We make training aircraft for flying schools and sell them through dealers. The schools now want a battery-powered multirotor drone on which pupils learn to fly with cargo.

1. It lifts 5 kg of cargo, and its full thrust is then at least 1.6 times its weight.
2. It hovers for 15 minutes with that load on two packs that our dealers stock, wired in series for 44.4 V. Each is 22.2 V, 16 Ah, 195 x 65 x 77 mm and 2 kg, with an XT90 plug.
3. Our cargo cases hang from four M4 screws at 80 x 164 mm. They are up to 180 mm square and 250 mm tall, need 50 mm of air below them when parked, and draw up to 10 A at pack voltage.
4. We aim for 13 kg ready to fly without cargo. Take-off mass must stay under the legal 25 kg.
5. Flying span is at most 2.1 m. For the van it packs, standing and with propellers on, into 850 x 850 x 750 mm. One person readies it in five minutes without tools.
6. Pupils land hard: allow three times the loaded weight on the ground.
7. A pupil 50 m away can tell nose from tail.
8. It flies outdoors and survives a light shower.
9. Packs change without tools. A dealer replaces a damaged motor unit with hand tools and no soldering.
10. We will build 200 a year at a works cost of 3,500 euros each, without packs. We are a light metalworking shop. We cannot cut or lay up carbon fibre, and all tooling together must stay under 60,000 euros.

The designer's answer:

**Thrust for 5 kg and a nervous pupil**

At the target mass the loaded craft weighs 18 kg. We work in aluminium rather than carbon, so I expect more: my piece-by-piece estimate is 14.7 kg empty of cargo, or 19.7 kg loaded. I size for that. Its weight is 193 N, and 1.6 times that is 309 N.

A direct-drive motor with a 590 mm propeller should give 60 N at its peak. Four give 240 N, which is too little. Six give 360 N, or 1.86 times the weight. Eight would add two motors, controllers and arms to the bill for margin that nobody asked for.

The six rotors stand on a 650 mm radius, so neighbours are also 650 mm apart and their discs clear each other by 60 mm. The span is 2 x (650 + 295) = 1,890 mm. The 2.1 m limit would allow 660 mm propellers on a 720 mm radius. They would hover on about a tenth less power, but they need longer arms and a bigger blade mould, and the flight time demands them only if the cargo draws its full current throughout.

Each rotor carries 32 N in loaded hover. Over a 0.273 m² disc that is 223 W of ideal power, or 1,340 W for six. If blades, motors and controllers together return 58%, the packs give 2,300 W. Fifteen minutes then takes 575 of their 710 Wh.

The motor set is bought as a bare stator and magnet ring, 130 rpm per volt, and we turn the metal around it. Its torque constant is 60 / (2π x 130) = 0.073 N m/A, so the 2 N m peak takes 27 A in the motor's phases, against the controller's 30 A limit there. In loaded hover each motor draws 2,300 / 6 = 383 W. Even if all of it reached the shaft at 3,400 rpm, the torque would be 383 / 356 = 1.1 N m against 1.2 rated. A reducer would allow a smaller motor, but it adds six gear sets to buy and service.

Thrust pulls the shaft upward. The lower bearing, bonded against a shoulder, takes the 60 N plus 60 N of spring preload. The upper one floats.

The blades are moulded in glass-filled nylon and pivot on the hub, so they fold with the arm. A blade of about 39 g, centred 133 mm out, pulls with 0.039 x 0.133 x 471² = 1,150 N at 4,500 rpm. The hub is therefore 7075.

**Arms that fold halfway out**

Plug-in arms would pack smallest, but every flight would begin with six sets of connectors. I fold the arms downward instead. With a hinge at 200 mm radius the rotor would hang 41 mm above the floor, and the guard's 51 mm radius would strike it. At 312 mm the rotor hangs at 153 mm. Folded, the craft measures about 760 x 700 mm and stands 655 mm tall.

The outer arm is 30 x 1 mm 7075 tube. At the socket's mouth the thrust bends it with 60 x 284 = 17 N m. On a section modulus of 639 mm³ that is 27 MPa, and the tube's own bend raises the tip by under 1 mm.

The hinge pin lies 8.5 mm below the arm's axis, so thrust shuts the butt faces above it. The moment there is 60 x 338 = 20 N m. With the faces bearing about 18 mm above the pin, the 5 mm pin sees 1,130 N in double shear, or 29 MPa.

A toggle latch would be quicker to close, but it needs adjusting as it wears. I use a threaded sleeve, M36 x 2, that runs out over the joint and presses on a pad below the pin. That jacks the butt faces shut and takes up all play. In a hard landing the drive, about 0.77 kg, tries to open the joint with up to 7.7 N m. The pad is 10 mm from the pin, so the sleeve holds about 770 N. The price is 14 turns an arm. Run into a groove of the folded socket, the same sleeve also locks the arm down.

Inboard of the hinge, a moulded root changes from the square block in the body to the round neck. We need 1,200 a year, which earns a mould. Its bare wall sees less than 11 MPa. It also takes colour: the two nose arms have red roots, red tubes and red lamps, and the other four are black with green lamps.

**A body cut from sheet**

Two 2 mm aluminium plates, 32 mm apart, clamp six blocks sawn from one extrusion. A cast hub would need tooling money that the blades use better. The plates come off the laser, and the canopy is vacuum formed ABS because 200 a year suits a cheap tool.

**Packs and cargo between the legs**

The packs can't lie between the plates, since their thinnest side is 65 mm. On top they would raise 4 kg above a gear with a track of only 577 mm, just where pupils land sideways. They go in a bay under the body, and the cargo bolts to the bay's aluminium tray. The tray is 336 mm above the floor, so a 250 mm case leaves 86 mm.

The bay hangs on two 15 x 1 mm rails. Packs, bay and cargo come to about 10 kg. At three times weight that is 74 N a clamp, 129 mm from the leg: 9.5 N m on 144 mm³, or 66 MPa. Skids and cross braces use the same tube size.

The legs are 18 x 1.3 mm tube, splayed 26 degrees fore and aft and 26.5 sideways so that the corner drives fold down between them. I estimate 6 mm of clearance there. A landing at three times weight puts 580 / 4 = 145 N on each foot. If skids and braces gave no help, the 296 mm offset would bend the leg's top with 43 N m, or 161 MPa. Where the rail meets the leg it would be 122 MPa, slightly more than 6061 softened by welding can take. So nothing is welded to the legs: unwelded 6061-T6 yields at about 240 MPa and takes both without help from the ties, provided that the tube is bent in the softer T4 temper and aged to T6 afterwards.

A two-part yoke clamps each end of a rail to its leg, which stays unpainted there. Its three M3 screws, at 1 N m, press with about 1,600 N each, and leg and rail each get half of the 4,800 N. With a friction of 0.15 on two faces, each is gripped with 720 N. The bay asks for 74 N. If the rail alone kept the legs from spreading, it would also be pulled with 145 x 207 / 121 = 250 N.

**Current and wires**

The controllers hold each arm to 25 A, and the cargo outlet gives 10 A: 160 A in all, behind a 200 A fuse. The packs are rated at 15 x 16 = 240 A. Each arm's wires run inside the tube, with about 100 mm of slack coiled beyond the hinge. A fold draws some of it. The rest lets the plugs come out of the tube's end, so a drive changes without solder.

**Building and servicing it**

Motors are built first, then screwed to their mounts with the controller below. Arms are finished on the bench and laid on the bottom plate. The two side arms are screwed down, and the landing gear's own screws hold the other four. The landing gear, power board, top plate and mast follow. The bay slides in from the side and is clamped to the rails. Canopy and propellers come last.

To change a drive, the dealer removes one tube screw, slackens two pinch screws, draws the mount off and parts two plugs. To change packs, the pupil pulls the plugs, slackens two thumb screws, lifts the door away, pushes the main leads aside and draws each pack out by its strap.

**Against the brief**

- Thrust: to be tested; calculated at 1.86 times weight.
- 15 minutes loaded: to be tested; it rests on the 58%. Cargo that draws its full 10 A throughout would take another 111 Wh and leave almost no reserve. The flight controller is therefore set to land the craft by itself when the packs fall to 42 V under load, or 3.5 V a cell. About a tenth of the charge, 71 Wh, should then be left, which is to be checked on the dealers' packs; sinking 50 m at 1 m/s takes 38 Wh. The 639 Wh above that reserve last 16.7 minutes without cargo current, but only 14 with the full 10 A, so such a flight misses the 15. Propellers of 660 mm would hover on about 2,300 x 590 / 660 = 2,060 W and stretch it to 15.3 minutes, less what the longer arms' weight costs. So I ask the buyer: can 14 minutes at full cargo current stand?
- Packs, cargo screws, ground clearance and 10 A outlet: met. The bay is laid out for two packs of 195 x 65 x 77 mm, and the tray has M4 nuts at 80 x 164 mm. A 180 mm case passes between the rail clamps, 210 mm apart, with 86 mm under the tallest against the 50 asked. The outlet is rated for 10 A at 44 V.
- 13 kg: missed, at an estimated 14.7 kg. This is the cost of aluminium in place of carbon. Thrust and flight time already allow for it, so I ask the buyer: can 14.7 kg stand?
- Under 25 kg: met at about 19.7 kg.
- Span and packed size: met, at 1,890 mm against 2,100, and 760 x 700 x 655 mm against 850 x 850 x 750.
- Five minutes without tools: unfolding and fitting the packs need no tools, but each sleeve takes 2.5 turns to free the folded arm and 14 to lock it out. Those 99 turns make the time something to test.
- Hard landing: to be tested; calculated at 161 MPa in the leg's top, without help from the ties, against a yield of about 240. The leg socket's 3 mm foot has to pass the same 43 N m to its screws. That isn't worked out yet, and the foot must grow thicker if it falls short.
- Nose from tail at 50 m: to be tested.
- Light shower: to be tested. The controllers are lidded and their motor wires sealed, but the bay has louvres and an open aft end. These need baffles and a hood, which aren't in the model yet.
- Pack and drive changes: met. A broken root is slower, since it is bonded and needs heat.
- Works cost and tooling: not costed. Sheet plates, shared tube, a single block extrusion, and injection moulds only for roots, guards, lenses and blades all serve them. Parts and labour have to be priced against the 3,500 euros, and the moulds, canopy tool and extrusion die against the 60,000.

**Still open**

The buyer's answers on mass and on the 14 minutes at full cargo current must be in before release. So must the sum for the leg sockets, the bay's rain cover and the costing.

design.py (build123d, millimetres) builds the pieces and their assembly, and ends with product, the parts list, where each made piece names the folder of its shop programs. Its other words: bodies: what moves as one, the first standing still; joins: how the copies of a body hold; joints: a tree, each at 0 in the pose drawn; stops: copies that meet at the end of a range; cables: drawn only; order: each copy with the way it comes from, and how far; show: about six seconds of the product at work; carries: the load of its use; yearly: how many are made in a year; spec: the ratings, loads, sizes and flows of such a product; drives: what moves each axis; tools: tool points with their payload; balances: it walks, flies, swims or balances; tolerances: datums, sizes and fits that matter, by piece. Part 1 of 3:

FILE: design.py
"""Six-rotor training multirotor. The nose points to -x and port is -y; arm pieces have x along the arm and z = 0 on its axis."""
from functools import cache
from math import acos, atan2, cos, degrees, hypot, pi, radians, sin, tan

from build123d import *


# ---- layout
ARM_Z = 500
ROTOR_R = 650
BEARINGS = (30, 90, 150, 210, 270, 330)  # of the arms, from the tail
ARMS = range(6)
VOLTS, ARM_AMPS, PHASE_AMPS, PAYLOAD_AMPS = 44.4, 25, 30, 10  # supply, and peak currents
NOSE_ARMS, SIDE_ARMS, CORNER_ARMS, MAST_ARM = (2, 3), (1, 4), (0, 2, 3, 5), 4
PROPELLER_ANGLES = (-32, 100, 105, -20, -14, 105)
CLEAR, TAP_DRILL = {3: 3.4, 4: 4.5}, {3: 2.5, 4: 3.3, 6: 5}  # clearance holes, tap drills
CLINCH = {3: (4.2, 6.3, 1.5), 4: (5.4, 7.9, 2)}  # shank, body, height

# ---- centre body
PLATE_T = 2
BLOCK_R0, BLOCK_R1, BLOCK_W, BLOCK_H = 102, 160, 44, 32
BLOCK_WAY, BLOCK_WAY_R = 24, 6  # cable way through the block
BLOCK_SCREW_R, BLOCK_SCREW_T, BLOCK_TAP = (112, 150), 17, 10
SPIGOT_L, SPIGOT_W, SPIGOT_H, SPIGOT_CORNER = 34, 37.2, 29.2, 4
LAND_L, LAND_STEP = 5, 0.6  # a spigot is fuller by its shoulder, so that the root's drafted bore locates on both its ends
LEAD_R, LEAD_D = 122, 10  # upright cable hole in each block
BODY_SIDE, BODY_SLANT, BODY_CORNER = 104, 134, 46  # the canopy's foot: distances of its sides from the centre
RIM, TOP_INSET = 10, 9
SPACER_R, SPACER_D, SPACER_TAP = 92, 6, 8
MAIN_LEAD_X, MAIN_LEAD_Y, MAIN_LEAD_D, GROMMET_HOLE = 120, 16, 6.5, 10
AERIAL_AT, AERIAL_HOLE = (-12, 84), 6
HATCH_R, HATCH_L, HATCH_W = 80, 36, 18  # plug windows in the top plate
BELLY_Z = ARM_Z - BLOCK_H / 2 - PLATE_T
FLOOR_Z, DECK_Z = BELLY_Z + PLATE_T, ARM_Z + BLOCK_H / 2 + PLATE_T

CANOPY_T, RIM_T, CROWN_X = 1.45, 1.1, -48  # the formed sheet is thinnest at the rim
SKIRT_H, SKIRT_APEX = 32, 1800  # the skirt leans in toward a point this high over the crown
CANOPY_ROWS = [*((z, 1 - z / SKIRT_APEX) for z in range(0, SKIRT_H + 1, 4)), (36, 0.977), (40, 0.966), (43.5, 0.948), (47, 0.92), (52.5, 0.85), (58.5, 0.745), (64, 0.615), (68.5, 0.47),
               (71.8, 0.32), (73.6, 0.18), (74.2, 0.08)]  # height, size about the crown
SCOOP_L, SCOOP_DEPTH, SCOOP_RAMP = 84, 3.5, 5  # recess up each flank
SPINE_W, SPINE_H = 22, 3.5  # ridge down the tail
NOTCH_W, NOTCH_H = BLOCK_W + 2, 35
SEAL, SEAL_R = (12, BLOCK_W, 1.5), (98, 130.5)  # foam under each notch, on the side and the corner arms; the canopy squeezes it by a third
BOOT_D, BOOT_H = 28, 11  # where the payload lead leaves the body
CANOPY_SCREWS = [(sx * 57, sy * (BODY_SIDE + 5)) for sx in (1, -1) for sy in (1, -1)] + [(152, 0), (-152, 0)]

POWER_BOARD_R, POWER_BOARD_T, POWER_SCREW_R, POWER_POST = 56, 1.6, 52, 8
POWER_Z = BELLY_Z + POWER_POST
OUTLET_R, OUTLET, OUTLET_PITCH = 56, (30, 15.6, 8.4), 7.2  # XT60 socket with its plug
TERMINAL, PAYLOAD_PADS, PILOT_PLUG = (27, 7.5), (-14, -30), (-42, -6.5)  # where the main, payload and 5 V leads meet the board
MAIN_HOLE, OUTLET_HOLE, PAYLOAD_HOLE, PAYLOAD_PITCH, FEED_HOLE, PHASE_HOLE = 5, 2.7, 2, 5, 2.4, 2.2  # plated holes for wires and pins
PILOT_X, PILOT_TRAY, PILOT_HOLES, PILOT_POST = -25, (92, 58), (80, 46), 10  # flight controller's tray
PILOT_CASE, PILOT_TAPE = (66, 38, 15), 1
PILOT_Z = DECK_Z - PLATE_T + PILOT_POST
RECEIVER_AT, RECEIVER = (42, 0), (26, 44, 12)
STATUS_X = 142

MAST_D, MAST_WALL, MAST_TOP = 10, 1, 638
FOOT_T, FOOT_BOSS, FOOT_H = 4, 14, 14
SEAT_D, SEAT_T, SEAT_TAIL, SEAT_BOSS, SEAT_BOSS_H = 40, 3, 34, 15, 6
PUCK_D, PUCK_H = 46, 14
MAST_PIN, FOOT_PIN_Z, SEAT_PIN_Z, PEG, PEG_X = (2, 4), 9, -3, (3, 2), 12  # two spring pins and a peg set the compass's heading

# ---- arm root and folding joint
ROOT_R1, ROOT_W, ROOT_H, ROOT_CORNER, ROOT_D, ROOT_WALL, ROOT_DRAFT = 262, 44, 36, 7, 33.6, 3, 0.35
ROOT_L = ROOT_R1 - BLOCK_R1
ROOT_ROUND_L, ROOT_SCREWS = 26, (8, 23)  # the screws stand in pairs, this far from each end
STOP_D, STOP_T = 39, 2  # the sleeve backs against this ring
NECK_R = ROOT_R1 + STOP_T
HINGE_R, HINGE_DROP, FOLD = 312, 8.5, 90  # the pin lies under the sleeve
KNUCKLE_R, TONGUE_W, FORK_GAP, FORK_W, ARCH_Z = 6, 8, 8.2, 21, 2
PIN_D, PIN_L, PIN_HOLE, BUSH_D = 5, 20, 5.03, 7  # pin and bush are set in retaining compound, which leaves the lugs unstressed and seals the bores
HINGE_WAY_D, HINGE_WAY_Z, GUIDE_BORE, GUIDE_L = 15, 6, 12.5, 13
NECK_SPIGOT_D, NECK_BORE, NECK_NOSE_D, NECK_WEB = 27.4, 21, 33.5, 6
LOCK_D, LOCK_PITCH, LOCK_THREAD_L, LOCK_TRAVEL = 36, 2, 38, 28  # M36 x 2
SLEEVE_D, SLEEVE_L, SLEEVE_THREAD_L, SLEEVE_BORE = 43, 38, 12, 36.2
GRIP_FLATS, GRIP_ACROSS, GRIP_L = 8, 40.5, 24
SOCKET_SEAT_D, SOCKET_SEAT_L, SOCKET_RIM_D, SOCKET_RIM_L, SOCKET_D, SOCKET_L, SOCKET_FLOOR = 35.6, 18, 40, 3, 34, 54, 14
RIM_BACK, RIM_BACK_W, RIM_PAD = 0.6, 10, 40  # the rim is cut back but for a pad under the pin: the sleeve pushes there and jacks the butt faces shut
FOLD_FLAT, FOLD_FLAT_L = 16.3, 11  # folded, this flat lies on the neck's relief
CATCH_R, CATCH_W, CATCH_FLOOR = 19.5, 3, 13.5  # run out into this groove, the sleeve locks the folded arm
SOCKET_RELIEF, NECK_RELIEF = 6.5, FOLD_FLAT - HINGE_DROP
SOCKET_SLIT_W, SOCKET_SLIT_L = 2, 28
O_RING, GROOVE_X, GROOVE_W, GROOVE_D = (33.5, 1.5), 14.5, 2, 33.8  # the ring, squeezed by a fifth, keeps the sleeve from shaking loose
NECK_L, NECK_SPIGOT_L = HINGE_R - NECK_R, SPIGOT_L + STOP_T
TUBE_D, TUBE_WALL, TUBE_SEAT = 30, 1, 30.1
CLOCK_AT, CLOCK_HOLE = 16, 3.1  # a screw enters each end of the tube: it sets the motor upright and keeps it on
POD_PLUG_R, POD_PLUG, SIGNAL_PLUG, POD_PITCH = 545, (24, 10.2, 5.2), (24, 6.4, 4), 5  # XT30 and JST RCY pairs in the tube, clear of the mount's clamp; either passes the hinge and the mount's bush
SLACK_FROM, SLACK_R, SLACK_PITCH, SLACK_TURNS = 378, 10, 40, 3  # the arm's leads lie coiled in the tube, and let the plugs be drawn out of its end
CLAMP_GAP, CLAMP_BLEND = 2, 3.2
#               bore, outside, length, ear, reach, screw at, screw
TUBE_COLLAR = (34.1, 38, 16, 5, 26.5, 23, 3)
BRACE_CLAMP = (22, 26, 24, 5, 31, 25, 4)  # wide enough to pass over the leg's bend; it shuts on a rubber liner
RAIL_CLAMP = (15.1, 20, 14, 4, 23, 17, 4)
COLLAR_R = HINGE_R + SOCKET_L - 1 - TUBE_COLLAR[2] / 2

# ---- motor mount, from the rotor's axis
CAN_D, CAN_Z0, CAN_Z1, CAN_WALL, CAN_DECK = 70, -18, 10, 3, 4
BARREL_D, BARREL_X0, BARREL_X1, TUBE_END = 35, -78, -36, -38
LUG_Y, LUG_H, PINCH_X, PINCH_Y, PINCH_SEAT = 25.5, 14, (-70, -55), 21, 4.5
SLIT_W, SLIT_R, SLIT_AT = 1.5, 20, (-51, 33)
BAND_GAP_X, BAND_GAP_W, BAND_GAP_DEPTH = (-62.5, -47.5), 4, 0.8  # two grooves leave a band round the clamp at each pinch screw
MOUNT_BLEND = 5.5
MOUNT_WAY_D, MOUNT_WAY_Z = 16, -5
PHASE_Y, PHASE_SLOT, PHASE_PITCH, PHASE_D = 25.5, (20, 6), 6, 3.6
LID_SCREW_R, LID_SCREW_ANGLES, LOBE_R = 31, (0, 120, 240), 3.5
ESC_D, ESC_T, ESC_SCREW_R, ESC_SCREW_ANGLES, ESC_GAP = 62, 1.6, 26, (50, 180, 310), 2
PAD, PAD_CORNER, PAD_T = (22, 14, 14.5), 2, 2.5  # length, width and place of the thermal pad, which the board squeezes by a fifth
ESC_FEED, ESC_FEED_PITCH, ESC_SIGNAL, ESC_LAMP = (-17.5, -8.5), 6, (-10.6, -16), (-24.3, -10.8)  # where the power wires, the signal plug and the lamp's plug meet the board
ROOF_Z = CAN_Z1 - CAN_DECK
ESC_Z = ROOF_Z - ESC_GAP
TUBE_L = ROTOR_R + TUBE_END - HINGE_R - SOCKET_FLOOR
LID_T, CAGE_R, CAGE_WALL, CAGE_TOP, CAGE_RAIL, CAGE_LEAN = 2.5, 43.5, 4.4, 39, 4, 3
CAGE_BARS, BAR_W = (-54, -26, 26, 54), (4.4, 5.6)
LAMP_X, LAMP_D, LAMP_H, LAMP_HOLE, LAMP_WALL = -23, 21, 6, 15, 1.5
LED_D, LED_T, LED_DOME = 14.5, 2.5, 3  # the lamp lies on the lens's neck and shines into it
LAMP_LOOP, LAMP_LOOP_R = (-4, -7, -13), 14  # its lead lies in a loop over the lid, and is plugged in with the guard held aside

# ---- motor
STATOR_D, STATOR_BORE, STATOR_Z, STATOR_H, SLOTS, POLES, AIR_GAP, COIL_HEAD = 62, 40, 17, 15, 24, 28, 0.4, 3
BASE_D, BASE_PILOT_D, BASE_PILOT_H, BASE_WAIST, MOTOR_PCD, MOTOR_TAP = 44, 25, 1.5, 19, 32, 10
SHAFT_D, RACE_D, RACE_W, RACE_INNER = 10, 22, 6, 13.8  # bearing 6900
BASE_TOP = STATOR_Z + STATOR_H
RACE_Z = (11, BASE_TOP - RACE_W)
PRELOAD, PRELOAD_GAP = (17, 21.7, 0.3, 1.8), 1.5  # the upper outer ring floats on a wave spring, 2.8 high when free
SPACER_OUTSIDE, SHAFT_HEAD_D, SHAFT_HEAD_H, SHAFT_TAP = 13, 14, 2, 12
BELL_D, RING_Z0, RING_Z1, RING_WALL, RING_LAP = 69, 14, 36, 1.5, 2.5
BELL_RIM_Z, BELL_TOP, BELL_BOSS_D, BELL_WEB_Z, BELL_SKIRT = 39.5, 41, 31, 37, 2
VENTS, VENT_R, SPOKE_W = 6, (18.5, 29.5), 6
HUB_PCD, HUB_T, HUB_L, HUB_W = 23, 5, 68, 22

# ---- propeller
PROPELLER_R, PIVOT_R, POST_D, EYE_D, EYE_H, WASHER_GAP, CAP_T = 295, 22, 8, 22, 8, 0.6, 2.5
BLADE_SWING, PIVOT_PLAY = 117, 0.2
WAVE = (8.4, 20, 0.2, 0.9)  # the washer is 1.2 high when free
EYE_GROOVE, EYE_WEB = (6.6, 9), 2  # the eye is cored out from both sides
BLADE_Z = BELL_TOP + HUB_T + EYE_H / 2
CAP_Z = BELL_TOP + HUB_T + EYE_H + WASHER_GAP
# distance from the pivot, chord, blade angle, thickness, edge thickness, camber, rise
BLADE_ROWS = [(6, 17, 0, 4.3, 2.7, 0, 0), (14, 19, 0, 4.3, 2.7, 0, 0), (24, 21, 2, 4.3, 2.5, 0, 0), (36, 29, 13, 4.3, 1.7, 0.4, 0.6), (52, 42, 18, 4.3, 1, 1.2, 1.4),
              (72, 51, 17, 4.2, 0.8, 1.8, 2), (96, 53, 15, 4, 0.8, 2, 2.4), (124, 50, 13, 3.7, 0.8, 1.9, 2.7), (154, 45, 11.3, 3.3, 0.8, 1.7, 3), (184, 40, 9.8, 2.9, 0.8, 1.5, 3.3),
              (212, 34, 8.7, 2.5, 0.8, 1.2, 3.7), (236, 28, 7.9, 2.1, 0.8, 0.9, 4.1), (254, 22, 7.4, 1.8, 0.8, 0.6, 4.5), (266, 15, 7, 1.5, 0.8, 0.3, 4.8), (PROPELLER_R - PIVOT_R, 8, 7, 1.3, 0.8, 0.1, 5)]

# ---- landing gear
LEG_R, LEG_D, LEG_WALL, LEG_BEND = 154, 18, 1.3, 36
KNEE_Z, SKID_Z, SPLAY_X, SPLAY_Y, LEG_END_X = 434, 10, 26, 26.5, 240  # the corner arms' drives fold down between the legs
CUP_D, CUP_H, CUP_FOOT_T, CUP_BOLT, CUP_BOLT_D = 22, 30, 3, 18, 4.2
BAR_D, BAR_WALL, BAR_LAP = 15, 1, 38  # skids, rails and braces
RAIL_Z, RAIL_END, BRACE_Z = 331, 14, 215  # a rail ends this far from the leg's axis
FLAT_L, FLAT_HOLE = 20, 8
DRAIN_D, DRAIN_AT = 2, 45  # the braces vent and drain through these
YOKE_X, YOKE_W, YOKE_L, YOKE_FLANGE, YOKE_WALL, YOKE_GAP = (-31, 21), (33, 13), 26, 5.5, 2.5, 1  # a two-part yoke clamps each end of a rail to its leg
YOKE_SCREWS = [(-24, 11.6), (-24, -11.6), (14.6, 0)]
WRAP_T = SKID_Z - LEG_D / 2  # tape round the feet and the skids
LEG_X, LEG_Y, LEG_TOP = LEG_R * cos(radians(30)), LEG_R * sin(radians(30)), BELLY_Z - CUP_FOOT_T

# ---- battery bay
BAY_L, BAY_W, BAY_H, PANEL_T = 212, 194, 122, 2
TRAY_Z = RAIL_Z + CLAMP_GAP / 2 + RAIL_CLAMP[3]
BAY_Z = TRAY_Z + PLATE_T
RAIL_CLAMP_X, POST_OUTSIDE, POST_TAP = 55, 10, 10
POSTS = [(sx * 76, sy * (BAY_W / 2 + 6)) for sx in (1, -1) for sy in (1, -1)] + [(-BAY_L / 2 - 6, sy * 40) for sy in (1, -1)]
JAMB = 10
JAMBS = [(BAY_L / 2 - PANEL_T - JAMB / 2, sy * (BAY_W / 2 - PANEL_T - JAMB / 2 - 0.5)) for sy in (1, -1)]
DOOR_T, DOOR_Z, DOOR_SCREW_Z = 2.5, (3, 33), 12  # the door is low, so that the packs' leads pass over it
LOUVRE_X, LOUVRE_L, LOUVRE_W, LOUVRE_PITCH, LOUVRES = 45, 32, 4, 16, 7
TAB_L, SIDE_TAB_X, FRONT_TAB_Y, TAB_PLAY = 16, 30, 70, 0.4
PACK, PACK_Y, PACK_LEAD_Z = (195, 65, 77), 34.2, 74
KERB, KERB_CORNER, KERB_PLAY = (6, 120, 8), 2.5, 0.3  # one on each side of the pair of packs; the aft one is on the door
KEEPER, KEEPER_X, KEEPER_RAMP, KEEPER_SQUEEZE = (150, 20), -15, (40, 12), 1  # a foam rib under the lid holds each pack down
STRAP_Z, STRAP_W, STRAP_T, STRAP_LOOP = 59, 20, 1.5, 18  # each pack is drawn out by a loop in its strap
PLUG_X, PLUG_Y, PLUG, PLUG_EARS, PLUG_NOSE = 130, 28, (10.4, 21, 22), 31, (8, 18.6, 9)  # XT90
INLET_FLANGE, INLET_MOUTH, INLET_CUPS = 5, 8, 12  # the sockets hang under the tray, so that the packs slide over them
INLET_Z = TRAY_Z - INLET_FLANGE
MONITOR, MONITOR_SCREW_Y, BALANCE_Y, BALANCE_PLUG, BALANCE_DEPTH = (24, 56, 12), 20, 13, (10, 19.9, 5.7), 7  # JST XH, 7 ways
MONITOR_X = BAY_L / 2 - PANEL_T - MONITOR[0] / 2
PAYLOAD_NUTS = [(sx * 40, sy * 82) for sx in (1, -1) for sy in (1, -1)]  # M4, beside the packs
PAYLOAD_Z, PAYLOAD_OUTLET, PAYLOAD_SCREW, ALARM_Z, UNIT_TAP = 416, (16, 28, 9), 9, 361, 5
PLUS_RISE, MINUS_RISE, FUSE, FUSE_Z = (185, -12), (180, 10), (14, 10, 54), 322  # where the main leads rise behind the bay; the red one's thick sleeve holds the fuse


# ================================================================ shared geometry
def polar(r, angle):
    return r * cos(radians(angle)), r * sin(radians(angle))


def ring_of(r, angles):
    return [polar(r, a) for a in angles]


def on_arm(k, r, t=0):
    """Plan position at radius r along arm k, t to its left."""
    (x, y), (u, v) = polar(r, BEARINGS[k]), polar(t, BEARINGS[k] + 90)
    return x + u, y + v


def block_screws(arms):
    return [on_arm(k, r, s * BLOCK_SCREW_T) for k in arms for r in BLOCK_SCREW_R for s in (1, -1)]


def leg_point(z, sx=1, sy=1):
    """The axis of a leg's slanted run at height z."""
    return Vector(sx * (LEG_X + (KNEE_Z - z) * tan(radians(SPLAY_X))), sy * (LEG_Y + (KNEE_Z - z) * tan(radians(SPLAY_Y))), z)


def leg_way(sx=1, sy=1):
    return (leg_point(0, sx, sy) - leg_point(KNEE_Z, sx, sy)).normalized()


LEG_SLOPE = degrees(acos(leg_way().X))  # between leg and skid
RAIL_Y, TRACK_Y, RAIL_L = leg_point(RAIL_Z).Y, leg_point(SKID_Z).Y, 2 * (leg_point(RAIL_Z).X - RAIL_END)
TRAY_SCREWS = [(sx * RAIL_CLAMP_X, sy * (RAIL_Y - RAIL_CLAMP[5])) for sx in (1, -1) for sy in (1, -1)]
SPACERS = ring_of(SPACER_R, range(0, 360, 60))
POWER_SCREWS = ring_of(POWER_SCREW_R, range(0, 360, 60))
OUTLET_PINS = [on_arm(k, OUTLET_R - OUTLET[0] / 2 + 2.6, s * OUTLET_PITCH / 2) for k in ARMS for s in (-1, 1)]
MAIN_HOLES, PAYLOAD_HOLES = [(TERMINAL[0], s * TERMINAL[1]) for s in (-1, 1)], [(PAYLOAD_PADS[0] - s * PAYLOAD_PITCH / 2, PAYLOAD_PADS[1]) for s in (-1, 1)]  # plus, minus
FEED_HOLES, PHASE_HOLES = [(ESC_FEED[0], s * ESC_FEED_PITCH / 2 - ESC_FEED[1]) for s in (-1, 1)], [(i * PHASE_PITCH, -PHASE_Y) for i in (-1, 0, 1)]  # on the board, which hangs face down
PILOT_SCREWS = [(PILOT_X + sx * PILOT_HOLES[0] / 2, sy * PILOT_HOLES[1] / 2) for sx in (1, -1) for sy in (1, -1)]
MOTOR_SCREWS = ring_of(MOTOR_PCD / 2, range(45, 360, 90))
LID_SCREWS, ESC_SCREWS = ring_of(LID_SCREW_R, LID_SCREW_ANGLES), ring_of(ESC_SCREW_R, ESC_SCREW_ANGLES)
HUB_SCREWS, PIVOTS = ring_of(HUB_PCD / 2, (90, 270)), ring_of(PIVOT_R, (0, 180))
CUP_SCREWS = [(r - LEG_R, s * BLOCK_SCREW_T) for r in BLOCK_SCREW_R for s in (1, -1)]
FOOT_SCREWS = [(BLOCK_SCREW_R[0] - LEAD_R, s * BLOCK_SCREW_T) for s in (1, -1)]


def brace_frame(sx, sy):
    """At a brace clamp: z down the leg, x along the ears toward the other side."""
    down, across = leg_way(sx, sy), Vector(0, -sy, 0)
    return Plane(leg_point(BRACE_Z, sx, sy), x_dir=across - down * across.dot(down), z_dir=down)


def brace_normal(sx):
    return Vector(sx * cos(radians(SPLAY_X)), 0, sin(radians(SPLAY_X)))


def brace_eye(sx, sy):
    """Where a brace's flat end lies on its clamp."""
    frame = brace_frame(sx, sy)
    return frame.origin + frame.x_dir * BRACE_CLAMP[5] + brace_normal(sx) * (CLAMP_GAP / 2 + BRACE_CLAMP[3])


BRACE_L = 2 * (brace_eye(1, 1).Y + FLAT_HOLE)


def turned(profile, axis=Axis.Z):
    """A solid of revolution from (radius, height) corners."""
    with BuildPart() as part:
        with BuildSketch(Plane.XZ):
            Polygon(*(profile if axis == Axis.Z else [(h, r) for r, h in profile]), align=None)
        revolve(axis=axis)
    return part.part


def drilled(at, along, d, depth, core=None):
    """A blind hole with its drill point; with core, a thread of diameter d over depth and the tap drill beyond it."""
    r, deep = (core / 2, depth + 2) if core else (d / 2, depth)
    steps = [(d / 2, depth), (r, depth)] if core else []
    return Plane(at, z_dir=along).location * turned([(0, 0), (d / 2, 0), *steps, (r, deep), (0, deep + 0.6 * r)])


def holes(points, d):
    with BuildSketch() as sketch:
        with Locations(*points):
            Circle(d / 2)
    return sketch.sketch


def slab(sketch, t):
    with BuildPart() as part:
        extrude(sketch, t, dir=(0, 0, 1))
    return part.part


def corners(sketch, *points):
    """The sketch's vertices nearest to the points."""
    return [sketch.vertices().sort_by_distance((*p, 0))[0] for p in points]


# ================================================================ centre body
def body_corners(grow):
    side, slant = BODY_SIDE + grow, BODY_SLANT + grow
    tip, shoulder = slant / cos(radians(30)), (slant - side / 2) / cos(radians(30))
    return [(tip, 0), (shoulder, side), (-shoulder, side), (-tip, 0), (-shoulder, -side), (shoulder, -side)]


def body_outline(grow):
    with BuildSketch() as outline:
        Polygon(*body_corners(grow), align=None)
        fillet(outline.vertices(), BODY_CORNER + grow)
    return outline.sketch


def centre_plate_outline(grow):
    """The body's outline with an ear over each root block."""
    core = body_outline(grow)
    with BuildSketch() as outline:
        add(core)
        with PolarLocations(BLOCK_R1 / 2, 6, BEARINGS[0]):
            RectangleRounded(BLOCK_R1, BLOCK_W, 2)
    return outline.sketch


@cache
def bottom_plate_sketch():
    outline = centre_plate_outline(RIM)
    cut = [holes(block_screws(ARMS), CLEAR[4]), holes(SPACERS, CLEAR[3]), holes(POWER_SCREWS + CANOPY_SCREWS, CLINCH[3][0]), holes([on_arm(MAST_ARM, LEAD_R)], LEAD_D),
           holes([(MAIN_LEAD_X, MAIN_LEAD_Y), (MAIN_LEAD_X, -MAIN_LEAD_Y)], GROMMET_HOLE), holes([AERIAL_AT, (STATUS_X, 0)], AERIAL_HOLE)]
    with BuildSketch() as plate:
        add(outline)
        add(cut, mode=Mode.SUBTRACT)
        with GridLocations(12, 0, 5, 1):  # air slots under the power board
            SlotOverall(56, 6, rotation=90, mode=Mode.SUBTRACT)
    return plate.sketch


@cache
def top_plate_sketch():
    outline = centre_plate_outline(-TOP_INSET)
    cut = [holes(block_screws(ARMS), CLEAR[4]), holes(SPACERS, CLEAR[3]), holes(PILOT_SCREWS, CLINCH[3][0]), holes([on_arm(MAST_ARM, LEAD_R)], LEAD_D)]
    with BuildSketch() as plate:
        add(outline)
        add(cut, mode=Mode.SUBTRACT)
        with PolarLocations(HATCH_R, 6, BEARINGS[0]):
            SlotOverall(HATCH_L, HATCH_W, rotation=90, mode=Mode.SUBTRACT)
        with Locations((PILOT_X, 0)):
            RectangleRounded(56, 34, 8, mode=Mode.SUBTRACT)
    return plate.sketch


def make_bottom_plate():
    return slab(bottom_plate_sketch(), PLATE_T)


def make_top_plate():
    return slab(top_plate_sketch(), PLATE_T)


def post(d, length, thread, depth):
    """A round post, tapped at both ends."""
    blank = turned([(0, 0), (d / 2 - 0.3, 0), (d / 2, 0.3), (d / 2, length - 0.3), (d / 2 - 0.3, length), (0, length)])
    taps = [drilled((0, 0, z), (0, 0, way), thread, depth, TAP_DRILL[thread]) for z, way in ((0, 1), (length, -1))]
    with BuildPart() as part:
        add(blank)
        add(taps, mode=Mode.SUBTRACT)
    return part.part


def make_plate_spacer():
    return post(SPACER_D, BLOCK_H, 3, SPACER_TAP)


def block_section():
    with BuildSketch() as section:
        RectangleRounded(BLOCK_W, BLOCK_H, 1)
        RectangleRounded(BLOCK_WAY, BLOCK_WAY, BLOCK_WAY_R, mode=Mode.SUBTRACT)
    return section.sketch


BLOCK_TAPS = [((r - BLOCK_R1, t * BLOCK_SCREW_T, s * BLOCK_H / 2), (0, 0, -s)) for r in BLOCK_SCREW_R for t in (1, -1) for s in (1, -1)]


def make_root_block():
    """x = 0 is the shoulder that the arm root butts on."""
    section, taps = Plane.YZ * block_section(), [drilled(at, way, 4, BLOCK_TAP, TAP_DRILL[4]) for at, way in BLOCK_TAPS]
    with BuildPart() as part:
        extrude(section, BLOCK_R0 - BLOCK_R1, dir=(1, 0, 0))
        with BuildSketch(Plane.YZ):
            RectangleRounded(SPIGOT_W, SPIGOT_H, SPIGOT_CORNER)
        extrude(amount=SPIGOT_L)
        chamfer(part.faces().sort_by(Axis.X)[-1].edges(), 0.5)
        with BuildSketch(Plane.YZ):
            RectangleRounded(SPIGOT_W + LAND_STEP, SPIGOT_H + LAND_STEP, SPIGOT_CORNER)
        extrude(amount=LAND_L)
        with BuildSketch(Plane.YZ):
            RectangleRounded(BLOCK_WAY, BLOCK_WAY, BLOCK_WAY_R)
        extrude(amount=SPIGOT_L, mode=Mode.SUBTRACT)
        add(taps, mode=Mode.SUBTRACT)
        with Locations((LEAD_R - BLOCK_R1, 0)):
            Cylinder(LEAD_D / 2, BLOCK_H, mode=Mode.SUBTRACT)
        with Locations(*[(x, 0) for x in ROOT_SCREWS]):
            Cylinder(1.5, BLOCK_W, rotation=(90, 0, 0), mode=Mode.SUBTRACT)
    return part.part


def canopy_outline(wall):
    """The canopy's foot, wall inside its skin, with the recess in each flank and the ridge at the tail."""
    side, ease = BODY_SIDE - wall, 0.3 * wall
    inner, outer = SCOOP_L / 2 + ease, SCOOP_L / 2 + SCOOP_RAMP + ease
    scoop = [(outer, side), (inner, side - SCOOP_DEPTH), (-inner, side - SCOOP_DEPTH), (-outer, side)]
    scoop += [(-x, -y) for x, y in scoop]
    hexagon = body_corners(-wall)
    tail, half = hexagon[0][0] - (BODY_CORNER - wall) * (1 / cos(radians(30)) - 1), SPINE_W / 2 - ease
    root = half + 2 * SCOOP_RAMP + 3
    spine = [(hexagon[0][0] - root * tan(radians(30)), -root), (tail - 3 * SPINE_H / 2, -half - SCOOP_RAMP), (tail, -half)]
    spine += [(x, -y) for x, y in reversed(spine)]
    with BuildSketch() as outline:
        Polygon(*spine[1:5], spine[5], hexagon[1], *scoop[:4], *hexagon[2:5], *scoop[4:], hexagon[5], spine[0], align=None)
        fillet(corners(outline, *hexagon[1:]), BODY_CORNER - wall)
        fillet(corners(outline, *scoop, *spine), 4)
    return outline.sketch


@cache
def canopy_dome(wall):
    """The solid under the canopy's skin, or wall inside it."""
    outline, sections = canopy_outline(wall), []
    for i, (z, size) in enumerate(CANOPY_ROWS):
        (z0, s0), (z1, s1) = CANOPY_ROWS[max(i - 1, 0)], CANOPY_ROWS[min(i + 1, len(CANOPY_ROWS) - 1)]
        lean = atan2((s0 - s1) * BODY_SLANT, z1 - z0) if i else 0
        sections.append(Pos(0, 0, z - wall * tan(lean / 2)) * scale(outline, size, about=(CROWN_X, 0, 0)))
    with BuildPart() as dome:
        loft(sections)
    return dome.part


def canopy_notches():
    with BuildSketch() as notches:
        with PolarLocations(BLOCK_R1 - 30, 6, BEARINGS[0]):
            Rectangle(90, NOTCH_W)
    return notches.sketch


def make_canopy():
    skin, room, rim, notches, fixings = canopy_dome(0), canopy_dome(CANOPY_T), body_outline(RIM), canopy_notches(), holes(CANOPY_SCREWS, CLEAR[3])
    with BuildPart() as part:
        add(skin)
        extrude(rim, RIM_T)
        add(room, mode=Mode.SUBTRACT)
        extrude(notches, NOTCH_H, both=True, mode=Mode.SUBTRACT)
        extrude(fixings, RIM_T, mode=Mode.SUBTRACT)
    return part.part


def power_board_sketch():
    cut = [holes(POWER_SCREWS, 3.2), holes(MAIN_HOLES, MAIN_HOLE), holes(OUTLET_PINS, OUTLET_HOLE), holes(PAYLOAD_HOLES, PAYLOAD_HOLE)]
    with BuildSketch() as board:
        RegularPolygon(POWER_BOARD_R, 6, major_radius=False)
        fillet(board.vertices(), 8)
        add(cut, mode=Mode.SUBTRACT)
    return board.sketch


def make_power_board():
    return slab(power_board_sketch(), POWER_BOARD_T)


def controller_tray_sketch():
    with BuildSketch() as tray:
        RectangleRounded(*PILOT_TRAY, 6)
        with GridLocations(*PILOT_HOLES, 2, 2):
            Circle(CLEAR[3] / 2, mode=Mode.SUBTRACT)
    return tray.sketch


def make_controller_tray():
    return slab(controller_tray_sketch(), PANEL_T)


def mast_foot_outline():
    with BuildSketch() as outline:
        with Locations((FOOT_SCREWS[0][0], 0)):
            SlotOverall(BLOCK_W, 10, rotation=90)
        with Locations((-2.5, 0)):
            RectangleRounded(23, 20, 8)
        fillet([v for v in outline.vertices() if abs(v.X - FOOT_SCREWS[0][0] - 5) < 0.01 and abs(v.Y) < 12], 4.5)
    return outline.sketch


def make_mast_foot():
    outline, fixings = mast_foot_outline(), holes(FOOT_SCREWS, CLEAR[4])
    with BuildPart() as part:
        extrude(outline, FOOT_T)
        extrude(fixings, FOOT_T, mode=Mode.SUBTRACT)
        Cylinder(FOOT_BOSS / 2, FOOT_H, align=(Align.CENTER, Align.CENTER, Align.MIN))
        with Locations((0, 0, FOOT_H)):
            CounterBoreHole(MAST_D / 2 - MAST_WALL, MAST_D / 2 + 0.05, FOOT_H - 2)
        with Locations((0, FOOT_BOSS / 2, FOOT_PIN_Z)):
            Cylinder(MAST_PIN[0] / 2, FOOT_BOSS, rotation=(90, 0, 0), mode=Mode.SUBTRACT)
    return part.part


def tube(d, wall, length):
    with BuildPart() as part:
        with BuildSketch(Plane.YZ):
            Circle(d / 2)
            Circle(d / 2 - wall, mode=Mode.SUBTRACT)
        extrude(amount=length)
    return part.part


def pierced(blank, d, places):
    """A tube along x with holes through its upper wall."""
    with BuildPart() as part:
        add(blank)
        with Locations(*[(x, 0) for x in places]):
            Cylinder(d / 2, blank.bounding_box().size.Z, align=(Align.CENTER, Align.CENTER, Align.MIN), mode=Mode.SUBTRACT)
    return part.part


MAST_L = MAST_TOP - DECK_Z - 2
MAST_HOLES = (-SEAT_PIN_Z, MAST_TOP - DECK_Z - FOOT_PIN_Z)  # from the top


def make_mast():
    return pierced(tube(MAST_D, MAST_WALL, MAST_L), MAST_PIN[0], MAST_HOLES)


def make_antenna_seat():
    """z = 0 is the end of the mast; the tail points aft."""
    with BuildPart() as part:
        with BuildSketch() as shape:
            Circle(SEAT_D / 2)
            with Locations((SEAT_TAIL - 6, 0)):
                Circle(6)
            make_hull(shape.edges())
        extrude(amount=SEAT_T)
        Cone(SEAT_BOSS / 2, SEAT_BOSS / 2 + 3, SEAT_BOSS_H, align=(Align.CENTER, Align.CENTER, Align.MAX))
        Cylinder(MAST_D / 2 + 0.1, SEAT_BOSS_H, align=(Align.CENTER, Align.CENTER, Align.MAX), mode=Mode.SUBTRACT)
        Hole(MAST_D / 2 - MAST_WALL)
        with Locations((SEAT_BOSS, 0, SEAT_PIN_Z)):
            Cylinder(MAST_PIN[0] / 2, 2 * SEAT_BOSS, rotation=(0, 90, 0), mode=Mode.SUBTRACT)
        with Locations((PEG_X, 0, SEAT_T)):
            Cylinder(PEG[0] / 2, PEG[1], align=(Align.CENTER, Align.CENTER, Align.MIN))
    return part.part


# ================================================================ arm
def cross_section(x, w, h, r=None):
    """An outline across x, in eight edges: a rounded rectangle, or without r a circle."""
    if r:
        quarter = [(w / 2, h / 2 - r), (w / 2 - r + polar(r, 45)[0], h / 2 - r + polar(r, 45)[1]), (w / 2 - r, h / 2)]
    else:
        quarter = ring_of(w / 2, (12, 45, 78))
    arcs = [[(sx * y, sy * z) for y, z in quarter[::sx * sy]] for sx, sy in ((1, 1), (-1, 1), (-1, -1), (1, -1))]
    with BuildSketch(Plane.YZ.offset(x)) as section:
        with BuildLine():
            for i, arc in enumerate(arcs):
                ThreePointArc(*arc)
                Line(arc[2], arcs[(i + 1) % 4][0]) if r else RadiusArc(arc[2], arcs[(i + 1) % 4][0], -w / 2)
        make_face()
    return section.sketch


def root_square(wall):
    """The root's sections at the block and at the end of its spigot, wall inside the skin."""
    return [cross_section(x, ROOT_W - 2 * less, ROOT_H - 2 * less, ROOT_CORNER - less) for x, less in ((0, wall), (SPIGOT_L, wall + ROOT_DRAFT))]


def root_skin():
    """Square at the block and round at the hinge."""
    sections = [*root_square(0), cross_section(ROOT_L - ROOT_ROUND_L, ROOT_D + 2 * ROOT_DRAFT, 0), cross_section(ROOT_L, ROOT_D, 0)]
    with BuildPart() as body:
        loft(sections, ruled=True)
    return body.part


def root_rooms():
    """The hollow from the block's end and the neck's seat; each narrows from its mouth to 0.1 over its spigot's tip."""
    waist, mouth = cross_section(ROOT_L - SPIGOT_L, NECK_SPIGOT_D + 0.1, 0), cross_section(ROOT_L, NECK_SPIGOT_D + 0.1 + 2 * ROOT_DRAFT, 0)
    rooms = []
    for sections in ([*root_square(ROOT_WALL), waist], [waist, mouth]):
        with BuildPart() as room:
            loft(sections, ruled=True)
        rooms.append(room.part)
    return rooms


# x and half width of the root at its screws
BLOCK_END_SCREWS = [(x, ROOT_W / 2 - ROOT_DRAFT * x / SPIGOT_L) for x in ROOT_SCREWS]
NECK_END_SCREWS = [(ROOT_L - x, ROOT_D / 2 + ROOT_DRAFT * x / ROOT_ROUND_L) for x in ROOT_SCREWS]


def make_arm_root():
    """Both seats are abraded and primed, and bonded with toughened epoxy; heat frees a broken root."""
    skin, rooms = root_skin(), root_rooms()
    with BuildPart() as part:
        add(skin)
        add(rooms, mode=Mode.SUBTRACT)
        with Locations(*[(x, 0) for x, _ in BLOCK_END_SCREWS + NECK_END_SCREWS]):
            Cylinder(CLEAR[3] / 2, ROOT_W, rotation=(90, 0, 0), mode=Mode.SUBTRACT)
    return part.part


NECK_LAND_D = NECK_SPIGOT_D + LAND_STEP
NECK_SPIGOT = [(NECK_SPIGOT_D / 2 - 0.5, -NECK_SPIGOT_L), (NECK_SPIGOT_D / 2, 0.5 - NECK_SPIGOT_L), (NECK_SPIGOT_D / 2, -STOP_T - LAND_L - 0.5), (NECK_LAND_D / 2, -STOP_T - LAND_L),
               (NECK_LAND_D / 2, 0), (LOCK_D / 2 - 1.5, 0), (LOCK_D / 2, 1.5)]
NECK_NOSE = [(LOCK_D / 2, LOCK_THREAD_L), (NECK_NOSE_D / 2, LOCK_THREAD_L + 1.5), (NECK_NOSE_D / 2, NECK_L + KNUCKLE_R)]
NECK_BORE_END = NECK_L - NECK_RELIEF - NECK_WEB


def knuckle_relief(way, relief, lugs, way_depth):
    """What is cut from a hinge half that ends at x = 0 and faces way along x; lugs: the y spans left for the pin."""
    with BuildPart() as waste:
        with Locations((way * KNUCKLE_R, 0)):
            Box(2 * KNUCKLE_R, 50, 50)
        with Locations((-way * relief / 2, 0, ARCH_Z)):
            Box(relief, 50, 25, align=(Align.CENTER, Align.CENTER, Align.MAX))
        for y0, y1 in lugs:
            with BuildSketch(Plane.XZ.offset(-y1)):
                with Locations((0, -HINGE_DROP)):
                    Circle(KNUCKLE_R)
                with Locations((-way * relief / 2, -HINGE_DROP)):
                    Rectangle(relief, 2 * KNUCKLE_R)
            extrude(amount=y1 - y0, mode=Mode.SUBTRACT)
        with Locations((0, 0, HINGE_WAY_Z)):
            Cylinder(HINGE_WAY_D / 2, 2 * way_depth + 1, rotation=(0, 90, 0))
    return waste.part


FORK_LUGS, TONGUE_LUGS = [(-FORK_W / 2, -FORK_GAP / 2), (FORK_GAP / 2, FORK_W / 2)], [(-TONGUE_W / 2, TONGUE_W / 2)]


def make_hinge_neck():
    """x = 0 is the shoulder on the stop ring."""
    blank = turned([(0, NECK_BORE_END), (NECK_BORE / 2, NECK_BORE_END), (NECK_BORE / 2, -NECK_SPIGOT_L), *NECK_SPIGOT, *NECK_NOSE, (0, NECK_L + KNUCKLE_R)], Axis.X)
    waste = Pos(NECK_L, 0) * knuckle_relief(1, NECK_RELIEF, FORK_LUGS, NECK_L - NECK_BORE_END)
    with BuildPart() as part:
        add(blank)
        add(waste, mode=Mode.SUBTRACT)
        with Locations((NECK_L, 0, -HINGE_DROP)):
            Cylinder(PIN_HOLE / 2, LOCK_D, rotation=(90, 0, 0), mode=Mode.SUBTRACT)
        with Locations(*[(-x - STOP_T, 0) for x in ROOT_SCREWS]):
            Cylinder(1.5, LOCK_D, rotation=(90, 0, 0), mode=Mode.SUBTRACT)
    return part.part


SLEEVE_SKIN = [(STOP_D / 2, 0), (SLEEVE_D / 2, 2), (SLEEVE_D / 2, SLEEVE_L - 8), (SOCKET_RIM_D / 2, SLEEVE_L)]
SLEEVE_INSIDE = [(SLEEVE_BORE / 2 + 0.5, SLEEVE_L), (SLEEVE_BORE / 2, SLEEVE_L - 1.4), (SLEEVE_BORE / 2, SLEEVE_THREAD_L), (LOCK_D / 2, SLEEVE_THREAD_L), (LOCK_D / 2, 0)]


def make_lock_sleeve():
    blank = turned(SLEEVE_SKIN + SLEEVE_INSIDE, Axis.X)
    with BuildPart() as part:
        add(blank)
        with BuildSketch(Plane.YZ):
            Circle(SLEEVE_D)
            RegularPolygon(GRIP_ACROSS / 2, GRIP_FLATS, major_radius=False, rotation=180 / GRIP_FLATS, mode=Mode.SUBTRACT)
        extrude(amount=GRIP_L, mode=Mode.SUBTRACT)
    return part.part


def stop_ring_sketch():
    with BuildSketch() as ring:
        Circle(STOP_D / 2)
        Circle(NECK_LAND_D / 2 + 0.2, mode=Mode.SUBTRACT)
    return ring.sketch


def make_stop_ring():
    return slab(stop_ring_sketch(), STOP_T)


SOCKET_SKIN = [(SOCKET_SEAT_D / 2 - 1, -KNUCKLE_R), (SOCKET_SEAT_D / 2 - 1, 0), (SOCKET_SEAT_D / 2, 2), (SOCKET_SEAT_D / 2, SOCKET_SEAT_L), (SOCKET_RIM_D / 2, SOCKET_SEAT_L),
               (SOCKET_RIM_D / 2, SOCKET_SEAT_L + SOCKET_RIM_L), (SOCKET_D / 2, SOCKET_SEAT_L + 2 * SOCKET_RIM_L), (SOCKET_D / 2, SOCKET_L - 0.4), (SOCKET_D / 2 - 0.4, SOCKET_L)]
SOCKET_INSIDE = [(TUBE_SEAT / 2 + 0.5, SOCKET_L), (TUBE_SEAT / 2, SOCKET_L - 0.5), (TUBE_SEAT / 2, SOCKET_FLOOR), (0, SOCKET_FLOOR)]
RIM_BACK_R = (SOCKET_SEAT_D + RIM_BACK_W) / 2 + 0.1


def make_arm_socket():
    """x = 0 is the butt face, over the pin."""
    blank, waste = turned([(0, -KNUCKLE_R), *SOCKET_SKIN, *SOCKET_INSIDE], Axis.X), knuckle_relief(-1, SOCKET_RELIEF, TONGUE_LUGS, SOCKET_FLOOR)
    with BuildPart() as part:
        add(blank)
        add(waste, mode=Mode.SUBTRACT)
        with BuildSketch(Plane.YZ.offset(GROOVE_X)):
            Circle(SOCKET_RIM_D / 2)
            Circle(GROOVE_D / 2, mode=Mode.SUBTRACT)
        extrude(amount=GROOVE_W / 2, both=True, mode=Mode.SUBTRACT)
        with Locations((0, 0, -HINGE_DROP)):
            Cylinder(BUSH_D / 2, LOCK_D, rotation=(90, 0, 0), mode=Mode.SUBTRACT)
        with BuildSketch():
            with Locations((SOCKET_L, 0)):
                SlotOverall(2 * SOCKET_SLIT_L, SOCKET_SLIT_W)
        extrude(amount=-SOCKET_D, mode=Mode.SUBTRACT)
        with BuildSketch(Plane.YZ.offset(SOCKET_SEAT_L)):
            with BuildLine(mode=Mode.PRIVATE) as sweep_line:
                CenterArc((0, 0), RIM_BACK_R, RIM_PAD - 90, 360 - 2 * RIM_PAD)
            SlotArc(sweep_line.edge(), RIM_BACK_W)
        extrude(amount=RIM_BACK, mode=Mode.SUBTRACT)
        with Locations((0, 0, -FOLD_FLAT)):
            Box(FOLD_FLAT_L, SOCKET_D, KNUCKLE_R, align=(Align.MIN, Align.CENTER, Align.MAX), mode=Mode.SUBTRACT)
        with BuildSketch(Plane.XY.offset(-CATCH_FLOOR)):
            with Locations((-HINGE_DROP, 0)):
                Circle(CATCH_R + CATCH_W / 2)
                Circle(CATCH_R - CATCH_W / 2, mode=Mode.SUBTRACT)
        extrude(amount=-KNUCKLE_R, mode=Mode.SUBTRACT)
        with Locations((SOCKET_FLOOR + CLOCK_AT, 0)):
            Cylinder(1.5, SOCKET_D, align=(Align.CENTER, Align.CENTER, Align.MIN), mode=Mode.SUBTRACT)
    return part.part


BUSH_BORE = PIN_D + 0.05
BUSH_SKIN = [(BUSH_D / 2 - 0.35, 0), (BUSH_D / 2 - 0.015, 0.7), (BUSH_D / 2 - 0.015, TONGUE_W)]
GUIDE_SKIN = [(HINGE_WAY_D / 2 - 0.25, 0), (HINGE_WAY_D / 2 + 0.045, 0.8), (HINGE_WAY_D / 2 + 0.045, GUIDE_L)]  # 0.09 tight in its way
GUIDE_MOUTH = [(GUIDE_BORE / 2 + 0.8, 0), (GUIDE_BORE / 2 + 0.25, 0.5), (GUIDE_BORE / 2, 1.5)]


def make_hinge_bush():
    return turned([(BUSH_BORE / 2, 0), *BUSH_SKIN, (BUSH_BORE / 2, TONGUE_W)])


def make_cable_guide():
    """Lines a hinge half's cable way up to the butt face; both mouths are flared."""
    return turned([*GUIDE_SKIN, *((r, GUIDE_L - z) for r, z in GUIDE_MOUTH), *reversed(GUIDE_MOUTH)])


def clamp_outline(sizes):
    """A ring whose ears point to +x."""
    _, outside, _, ear, reach, _, _ = sizes
    half = CLAMP_GAP / 2 + ear
    root = (outside * outside / 4 - half * half) ** 0.5
    with BuildSketch() as section:
        Circle(outside / 2)
        Rectangle(reach, 2 * half, align=(Align.MIN, Align.CENTER))
        fillet(corners(section, (root, half), (root, -half)), CLAMP_BLEND)
        fillet(corners(section, (reach, half), (reach, -half)), 0.8)
    return section.sketch


def clamp(sizes, tapped=True):
    """The screw enters from +y, and holds in the far ear or in a nut beyond it."""
    bore, outside, length, _, reach, at, screw = sizes
    outline = clamp_outline(sizes)
    with BuildPart() as part:
        extrude(outline, length / 2, both=True)
        Hole(bore / 2)
        Box(reach, CLAMP_GAP, length, align=(Align.MIN, Align.CENTER, Align.CENTER), mode=Mode.SUBTRACT)
        for way, d in ((-1, CLEAR[screw]), (1, screw if tapped else CLEAR[screw])):
            with BuildSketch(Plane.XZ):
                with Locations((at, 0)):
                    Circle(d / 2)
            extrude(amount=way * outside, mode=Mode.SUBTRACT)
    return part.part


def make_tube_collar():
    return clamp(TUBE_COLLAR)


def make_arm_tube():
    return pierced(tube(TUBE_D, TUBE_WALL, TUBE_L), CLOCK_HOLE, (CLOCK_AT, TUBE_L - CLOCK_AT))


def barrel_section(inset=0):
    """The tube clamp seen along the arm: a ring with the pinch lug on its left."""
    r, reach, half = BARREL_D / 2 - inset, LUG_Y - inset, LUG_H / 2 - inset
    root = (r ** 2 - half ** 2) ** 0.5
    with BuildSketch() as section:
        Circle(r)
        Rectangle(reach, 2 * half, align=(Align.MIN, Align.CENTER))
        fillet(corners(section, (root, half), (root, -half)), MOUNT_BLEND + inset)
        fillet(corners(section, (reach, half), (reach, -half)), 1.5 - inset)
    return section.sketch


def can_outline():
    right, left = BARREL_D / 2 + 0.5, LUG_Y + 0.5
    with BuildSketch() as outline:
        Circle(CAN_D / 2)
        Polygon((BARREL_X1 - 8, -right), (0, -right), (0, left), (BARREL_X1 - 8, left), align=None)
        fillet(corners(outline, (-CAN_D / 2 + 5, -right), (-CAN_D / 2 + 12, left)), MOUNT_BLEND)
        with Locations((BARREL_X1, 0)):
            Rectangle(20, CAN_D, align=(Align.MAX, Align.CENTER), mode=Mode.SUBTRACT)
    return outline.sketch


def can_pocket():
    """The speed controller's room, with a lobe for each lid screw."""
    lobes = holes(LID_SCREWS, 2 * LOBE_R)
    with BuildSketch() as pocket:
        Circle(CAN_D / 2 - CAN_WALL)
        add(lobes, mode=Mode.SUBTRACT)
        fillet(pocket.vertices().filter_by(lambda v: hypot(v.X, v.Y) > LID_SCREW_R), 4.5)
    return pocket.sketch


def can_roof():
    """The room's roof, between the bosses that carry the board."""
    pocket = can_pocket()
    with BuildSketch() as roof:
        add(pocket)
        for angle in ESC_SCREW_ANGLES:
            with Locations(polar(ESC_SCREW_R + 5, angle)):
                SlotCenterToCenter(10, 7, rotation=angle, mode=Mode.SUBTRACT)
        fillet(corners(roof, *[polar(CAN_D / 2 - CAN_WALL, a + s * 6.3) for a in ESC_SCREW_ANGLES for s in (1, -1)]), 3.2)
    return roof.sketch


MOUNT_CENTRE_D, LID_TAP, MOTOR_CSK_D = 14, 8, 9

def make_motor_mount():
    outline, barrel, waist, pocket, roof = can_outline(), barrel_section(), barrel_section(BAND_GAP_DEPTH), can_pocket(), can_roof()
    taps = [drilled((x, y, CAN_Z0), (0, 0, 1), 3, LID_TAP, TAP_DRILL[3]) for x, y in LID_SCREWS]
    bore = turned([(0, BARREL_X0), (TUBE_SEAT / 2 + 0.5, BARREL_X0), (TUBE_SEAT / 2, BARREL_X0 + 0.5), (TUBE_SEAT / 2, TUBE_END), (0, TUBE_END)], Axis.X)
    with BuildPart() as part:
        extrude(Plane.XY.offset(CAN_Z0) * outline, CAN_Z1 - CAN_Z0, dir=(0, 0, 1))
        extrude(Plane.YZ.offset(BARREL_X0) * barrel, BARREL_X1 - BARREL_X0, dir=(1, 0, 0))
        for x in BAND_GAP_X:
            with BuildSketch(Plane.YZ.offset(x)):
                Circle(2 * LUG_Y)
                add(waist, mode=Mode.SUBTRACT)
            extrude(amount=BAND_GAP_W / 2, both=True, mode=Mode.SUBTRACT)
        extrude(Plane.XY.offset(CAN_Z0) * pocket, ESC_Z - CAN_Z0, dir=(0, 0, 1), mode=Mode.SUBTRACT)
        extrude(Plane.XY.offset(ESC_Z) * roof, ESC_GAP, dir=(0, 0, 1), mode=Mode.SUBTRACT)
        add([bore, *taps], mode=Mode.SUBTRACT)
        with Locations((TUBE_END + 4, 0, MOUNT_WAY_Z)):
            Cylinder(MOUNT_WAY_D / 2, 10, rotation=(0, 90, 0), mode=Mode.SUBTRACT)
        with Locations((0, 0, CAN_Z1)):
            CounterBoreHole(MOUNT_CENTRE_D / 2, BASE_PILOT_D / 2, BASE_PILOT_H + 0.2, CAN_DECK)
        with Locations(*[Plane((x, y, ROOF_Z), z_dir=(0, 0, -1)) for x, y in MOTOR_SCREWS]):
            CounterSinkHole(CLEAR[4] / 2, MOTOR_CSK_D / 2, CAN_DECK, 90)
        with BuildSketch(Plane.XY.offset(CAN_Z1)):
            with Locations(*ESC_SCREWS):
                Circle(1.5)
            with Locations((0, PHASE_Y)):
                SlotOverall(*PHASE_SLOT)
        extrude(amount=ESC_Z - CAN_Z1, mode=Mode.SUBTRACT)
        with BuildSketch():
            SlotCenterPoint((BARREL_X0, SLIT_AT[1]), SLIT_AT, 2 * SLIT_R)
        extrude(amount=SLIT_W / 2, both=True, mode=Mode.SUBTRACT)
        for z, d, depth in ((PINCH_SEAT, 6, BARREL_D), (0, CLEAR[3], PINCH_SEAT), (-LUG_H, 3, LUG_H)):
            with Locations(*[(x, PINCH_Y, z) for x in PINCH_X]):
                Cylinder(d / 2, depth, align=(Align.CENTER, Align.CENTER, Align.MIN), mode=Mode.SUBTRACT)
        with Locations((TUBE_END - CLOCK_AT, 0)):
            Cylinder(1.5, BARREL_D, align=(Align.CENTER, Align.CENTER, Align.MIN), mode=Mode.SUBTRACT)
    return part.part


def speed_controller_sketch():
    cut = [holes(ESC_SCREWS, 3.2), holes(ring_of(LID_SCREW_R + 4, LID_SCREW_ANGLES), 17), holes(FEED_HOLES, FEED_HOLE), holes(PHASE_HOLES, PHASE_HOLE)]
    with BuildSketch() as board:
        Circle(ESC_D / 2)
        add(cut, mode=Mode.SUBTRACT)
    return board.sketch


def make_speed_controller():
    return slab(speed_controller_sketch(), ESC_T)


def thermal_pad_sketch():
    with BuildSketch() as pad:
        RectangleRounded(*PAD[:2], PAD_CORNER)
    return pad.sketch


def make_thermal_pad():
    return slab(thermal_pad_sketch(), PAD_T)


CAGE_H = CAGE_TOP - CAN_Z0
CAGE_FLARE = CAGE_H * tan(radians(CAGE_LEAN))


def make_motor_guard():
    """The can's lid and the cage round the motor's outer side; z = 0 lies on the can."""
    def radius(z):
        return CAGE_R + z * tan(radians(CAGE_LEAN))

    def wall(z0):
        return turned([(radius(z0), z0), (radius(z0) + CAGE_WALL, z0), (radius(CAGE_H) + CAGE_WALL, CAGE_H), (radius(CAGE_H), CAGE_H)])

    with BuildPart() as uprights:
        for angle in CAGE_BARS:
            with BuildSketch(Plane.YZ.rotated((0, 0, angle)).offset(CAGE_R - 5)):
                Polygon((-BAR_W[0] / 2, -LID_T), (BAR_W[0] / 2, -LID_T), (BAR_W[1] / 2, CAGE_H), (-BAR_W[1] / 2, CAGE_H), align=None)
            extrude(amount=20)
    spread = CAGE_BARS[-1]
    with BuildSketch() as fan:
        Polygon((0, 0), *ring_of(2 * CAGE_R, (-spread, 0, spread)), align=None)
    bars = uprights.part & (wall(0) + turned([(CAGE_R - 3, -LID_T), (radius(-LID_T) + CAGE_WALL, -LID_T), (CAGE_R + CAGE_WALL, 0), (CAGE_R - 3, 0)]))
    rail, fixings = wall(CAGE_H - CAGE_RAIL) & extrude(fan.sketch, CAGE_H), holes(LID_SCREWS, CLEAR[3])
    with BuildPart() as part:
        with BuildSketch():
            Circle(CAGE_R)
            Polygon(*ring_of(CAN_D / 2, (100, -100)), *ring_of(CAGE_R + 1, (-spread - 3,)), (2 * CAGE_R, -CAGE_R), (2 * CAGE_R, CAGE_R), *ring_of(CAGE_R + 1, (spread + 3,)), align=None, mode=Mode.INTERSECT)
            Circle(CAN_D / 2)
            add(fixings, mode=Mode.SUBTRACT)
            with Locations((LAMP_X, 0)):
                Circle(LAMP_HOLE / 2, mode=Mode.SUBTRACT)
        extrude(amount=-LID_T)
        add([bars, rail])
    return part.part


def lamp_dome():
    with BuildPart() as dome:
        with BuildSketch(Plane.XZ) as half:
            Polygon((0, 0), (0, -LAMP_H), (LAMP_D / 2 - 1, -LAMP_H), (LAMP_D / 2, 0), align=None)
            fillet(half.vertices().group_by(Axis.Y)[0].sort_by(Axis.X)[-1], 4.5)
        revolve(axis=Axis.Z)
    return dome.part


def lamp_room():
    inner = LAMP_HOLE / 2 - LAMP_WALL
    return turned([(0, LID_T), (inner + 0.2, LID_T), (inner, 2 - LAMP_H + 1.5), (inner - 1.5, 2 - LAMP_H), (0, 2 - LAMP_H)])


def make_lamp_lens():
    """z = 0 lies on the lid."""
    dome, room = lamp_dome(), lamp_room()
    with BuildPart() as part:
        add(dome)
        Cylinder(LAMP_HOLE / 2 - 0.05, LID_T, align=(Align.CENTER, Align.CENTER, Align.MIN))
        add(room, mode=Mode.SUBTRACT)
    return part.part


# ================================================================ motor, at its height over the arm's axis, and propeller
BASE_Z = CAN_Z1 - BASE_PILOT_H
BASE_SKIN = [(BASE_PILOT_D / 2 - 0.33, BASE_Z), (BASE_PILOT_D / 2 - 0.03, BASE_Z + 0.3), (BASE_PILOT_D / 2 - 0.03, CAN_Z1), (BASE_D / 2, CAN_Z1), (BASE_D / 2, STATOR_Z),
             (STATOR_BORE / 2 - 0.03, STATOR_Z), (STATOR_BORE / 2 - 0.03, BASE_TOP - 0.5), (STATOR_BORE / 2 - 0.53, BASE_TOP)]
SEAT_R = RACE_D / 2 + 0.01  # for bearing 6900: the lower one is bonded in and takes the thrust on its shoulder, the upper one slides
PRELOAD_Z = RACE_Z[1] - PRELOAD_GAP
BASE_INSIDE = [(SEAT_R + 0.3, BASE_TOP), (SEAT_R, BASE_TOP - 0.3), (SEAT_R, PRELOAD_Z), (BASE_WAIST / 2, PRELOAD_Z), (BASE_WAIST / 2, RACE_Z[0] + RACE_W),
               (SEAT_R, RACE_Z[0] + RACE_W), (SEAT_R, BASE_Z + 0.3), (SEAT_R + 0.3, BASE_Z)]


def make_motor_base():
    blank, taps = turned(BASE_SKIN + BASE_INSIDE), [drilled((x, y, CAN_Z1), (0, 0, 1), 4, MOTOR_TAP, TAP_DRILL[4]) for x, y in MOTOR_SCREWS]
    with BuildPart() as part:
        add(blank)
        add(taps, mode=Mode.SUBTRACT)
    return part.part


SHAFT_Z = RACE_Z[0] + 0.5
SHAFT_SKIN = [(SHAFT_D / 2 - 0.5, SHAFT_Z), (SHAFT_D / 2, SHAFT_Z + 0.5), (SHAFT_D / 2, BASE_TOP - 0.2), (SHAFT_D / 2 + 0.015, BASE_TOP), (SHAFT_D / 2 + 0.015, BELL_TOP),  # 0.03 tight in the bell
              (SHAFT_HEAD_D / 2 - 0.03, BELL_TOP), (SHAFT_HEAD_D / 2 - 0.03, BELL_TOP + SHAFT_HEAD_H - 0.5), (SHAFT_HEAD_D / 2 - 0.53, BELL_TOP + SHAFT_HEAD_H)]


def make_motor_shaft():
    blank, tap = turned([(0, SHAFT_Z), *SHAFT_SKIN, (0, BELL_TOP + SHAFT_HEAD_H)]), drilled((0, 0, SHAFT_Z), (0, 0, 1), 6, SHAFT_TAP, TAP_DRILL[6])
    with BuildPart() as part:
        add(blank)
        add(tap, mode=Mode.SUBTRACT)
    return part.part


RACE_GAP, SPACER_BORE = RACE_Z[1] - RACE_Z[0] - RACE_W, SHAFT_D + 0.2


def make_bearing_spacer():
    return turned([(SPACER_BORE / 2, 0), (SPACER_OUTSIDE / 2, 0), (SPACER_OUTSIDE / 2, RACE_GAP), (SPACER_BORE / 2, RACE_GAP)])


BELL_Z, BELL_SPIGOT_R = RING_Z1 - RING_LAP, BELL_D / 2 - RING_WALL - 0.03
BELL_UNDER = [(SPACER_OUTSIDE / 2, BASE_TOP), (SPACER_OUTSIDE / 2, BELL_Z), (BELL_SPIGOT_R - 0.3, BELL_Z), (BELL_SPIGOT_R, BELL_Z + 0.3), (BELL_SPIGOT_R, RING_Z1), (BELL_D / 2, RING_Z1)]
BELL_OVER = [(BELL_D / 2, BELL_RIM_Z - 0.5), (BELL_D / 2 - 0.5, BELL_RIM_Z), (BELL_BOSS_D / 2 + 1.5, BELL_RIM_Z), (BELL_BOSS_D / 2, BELL_TOP)]
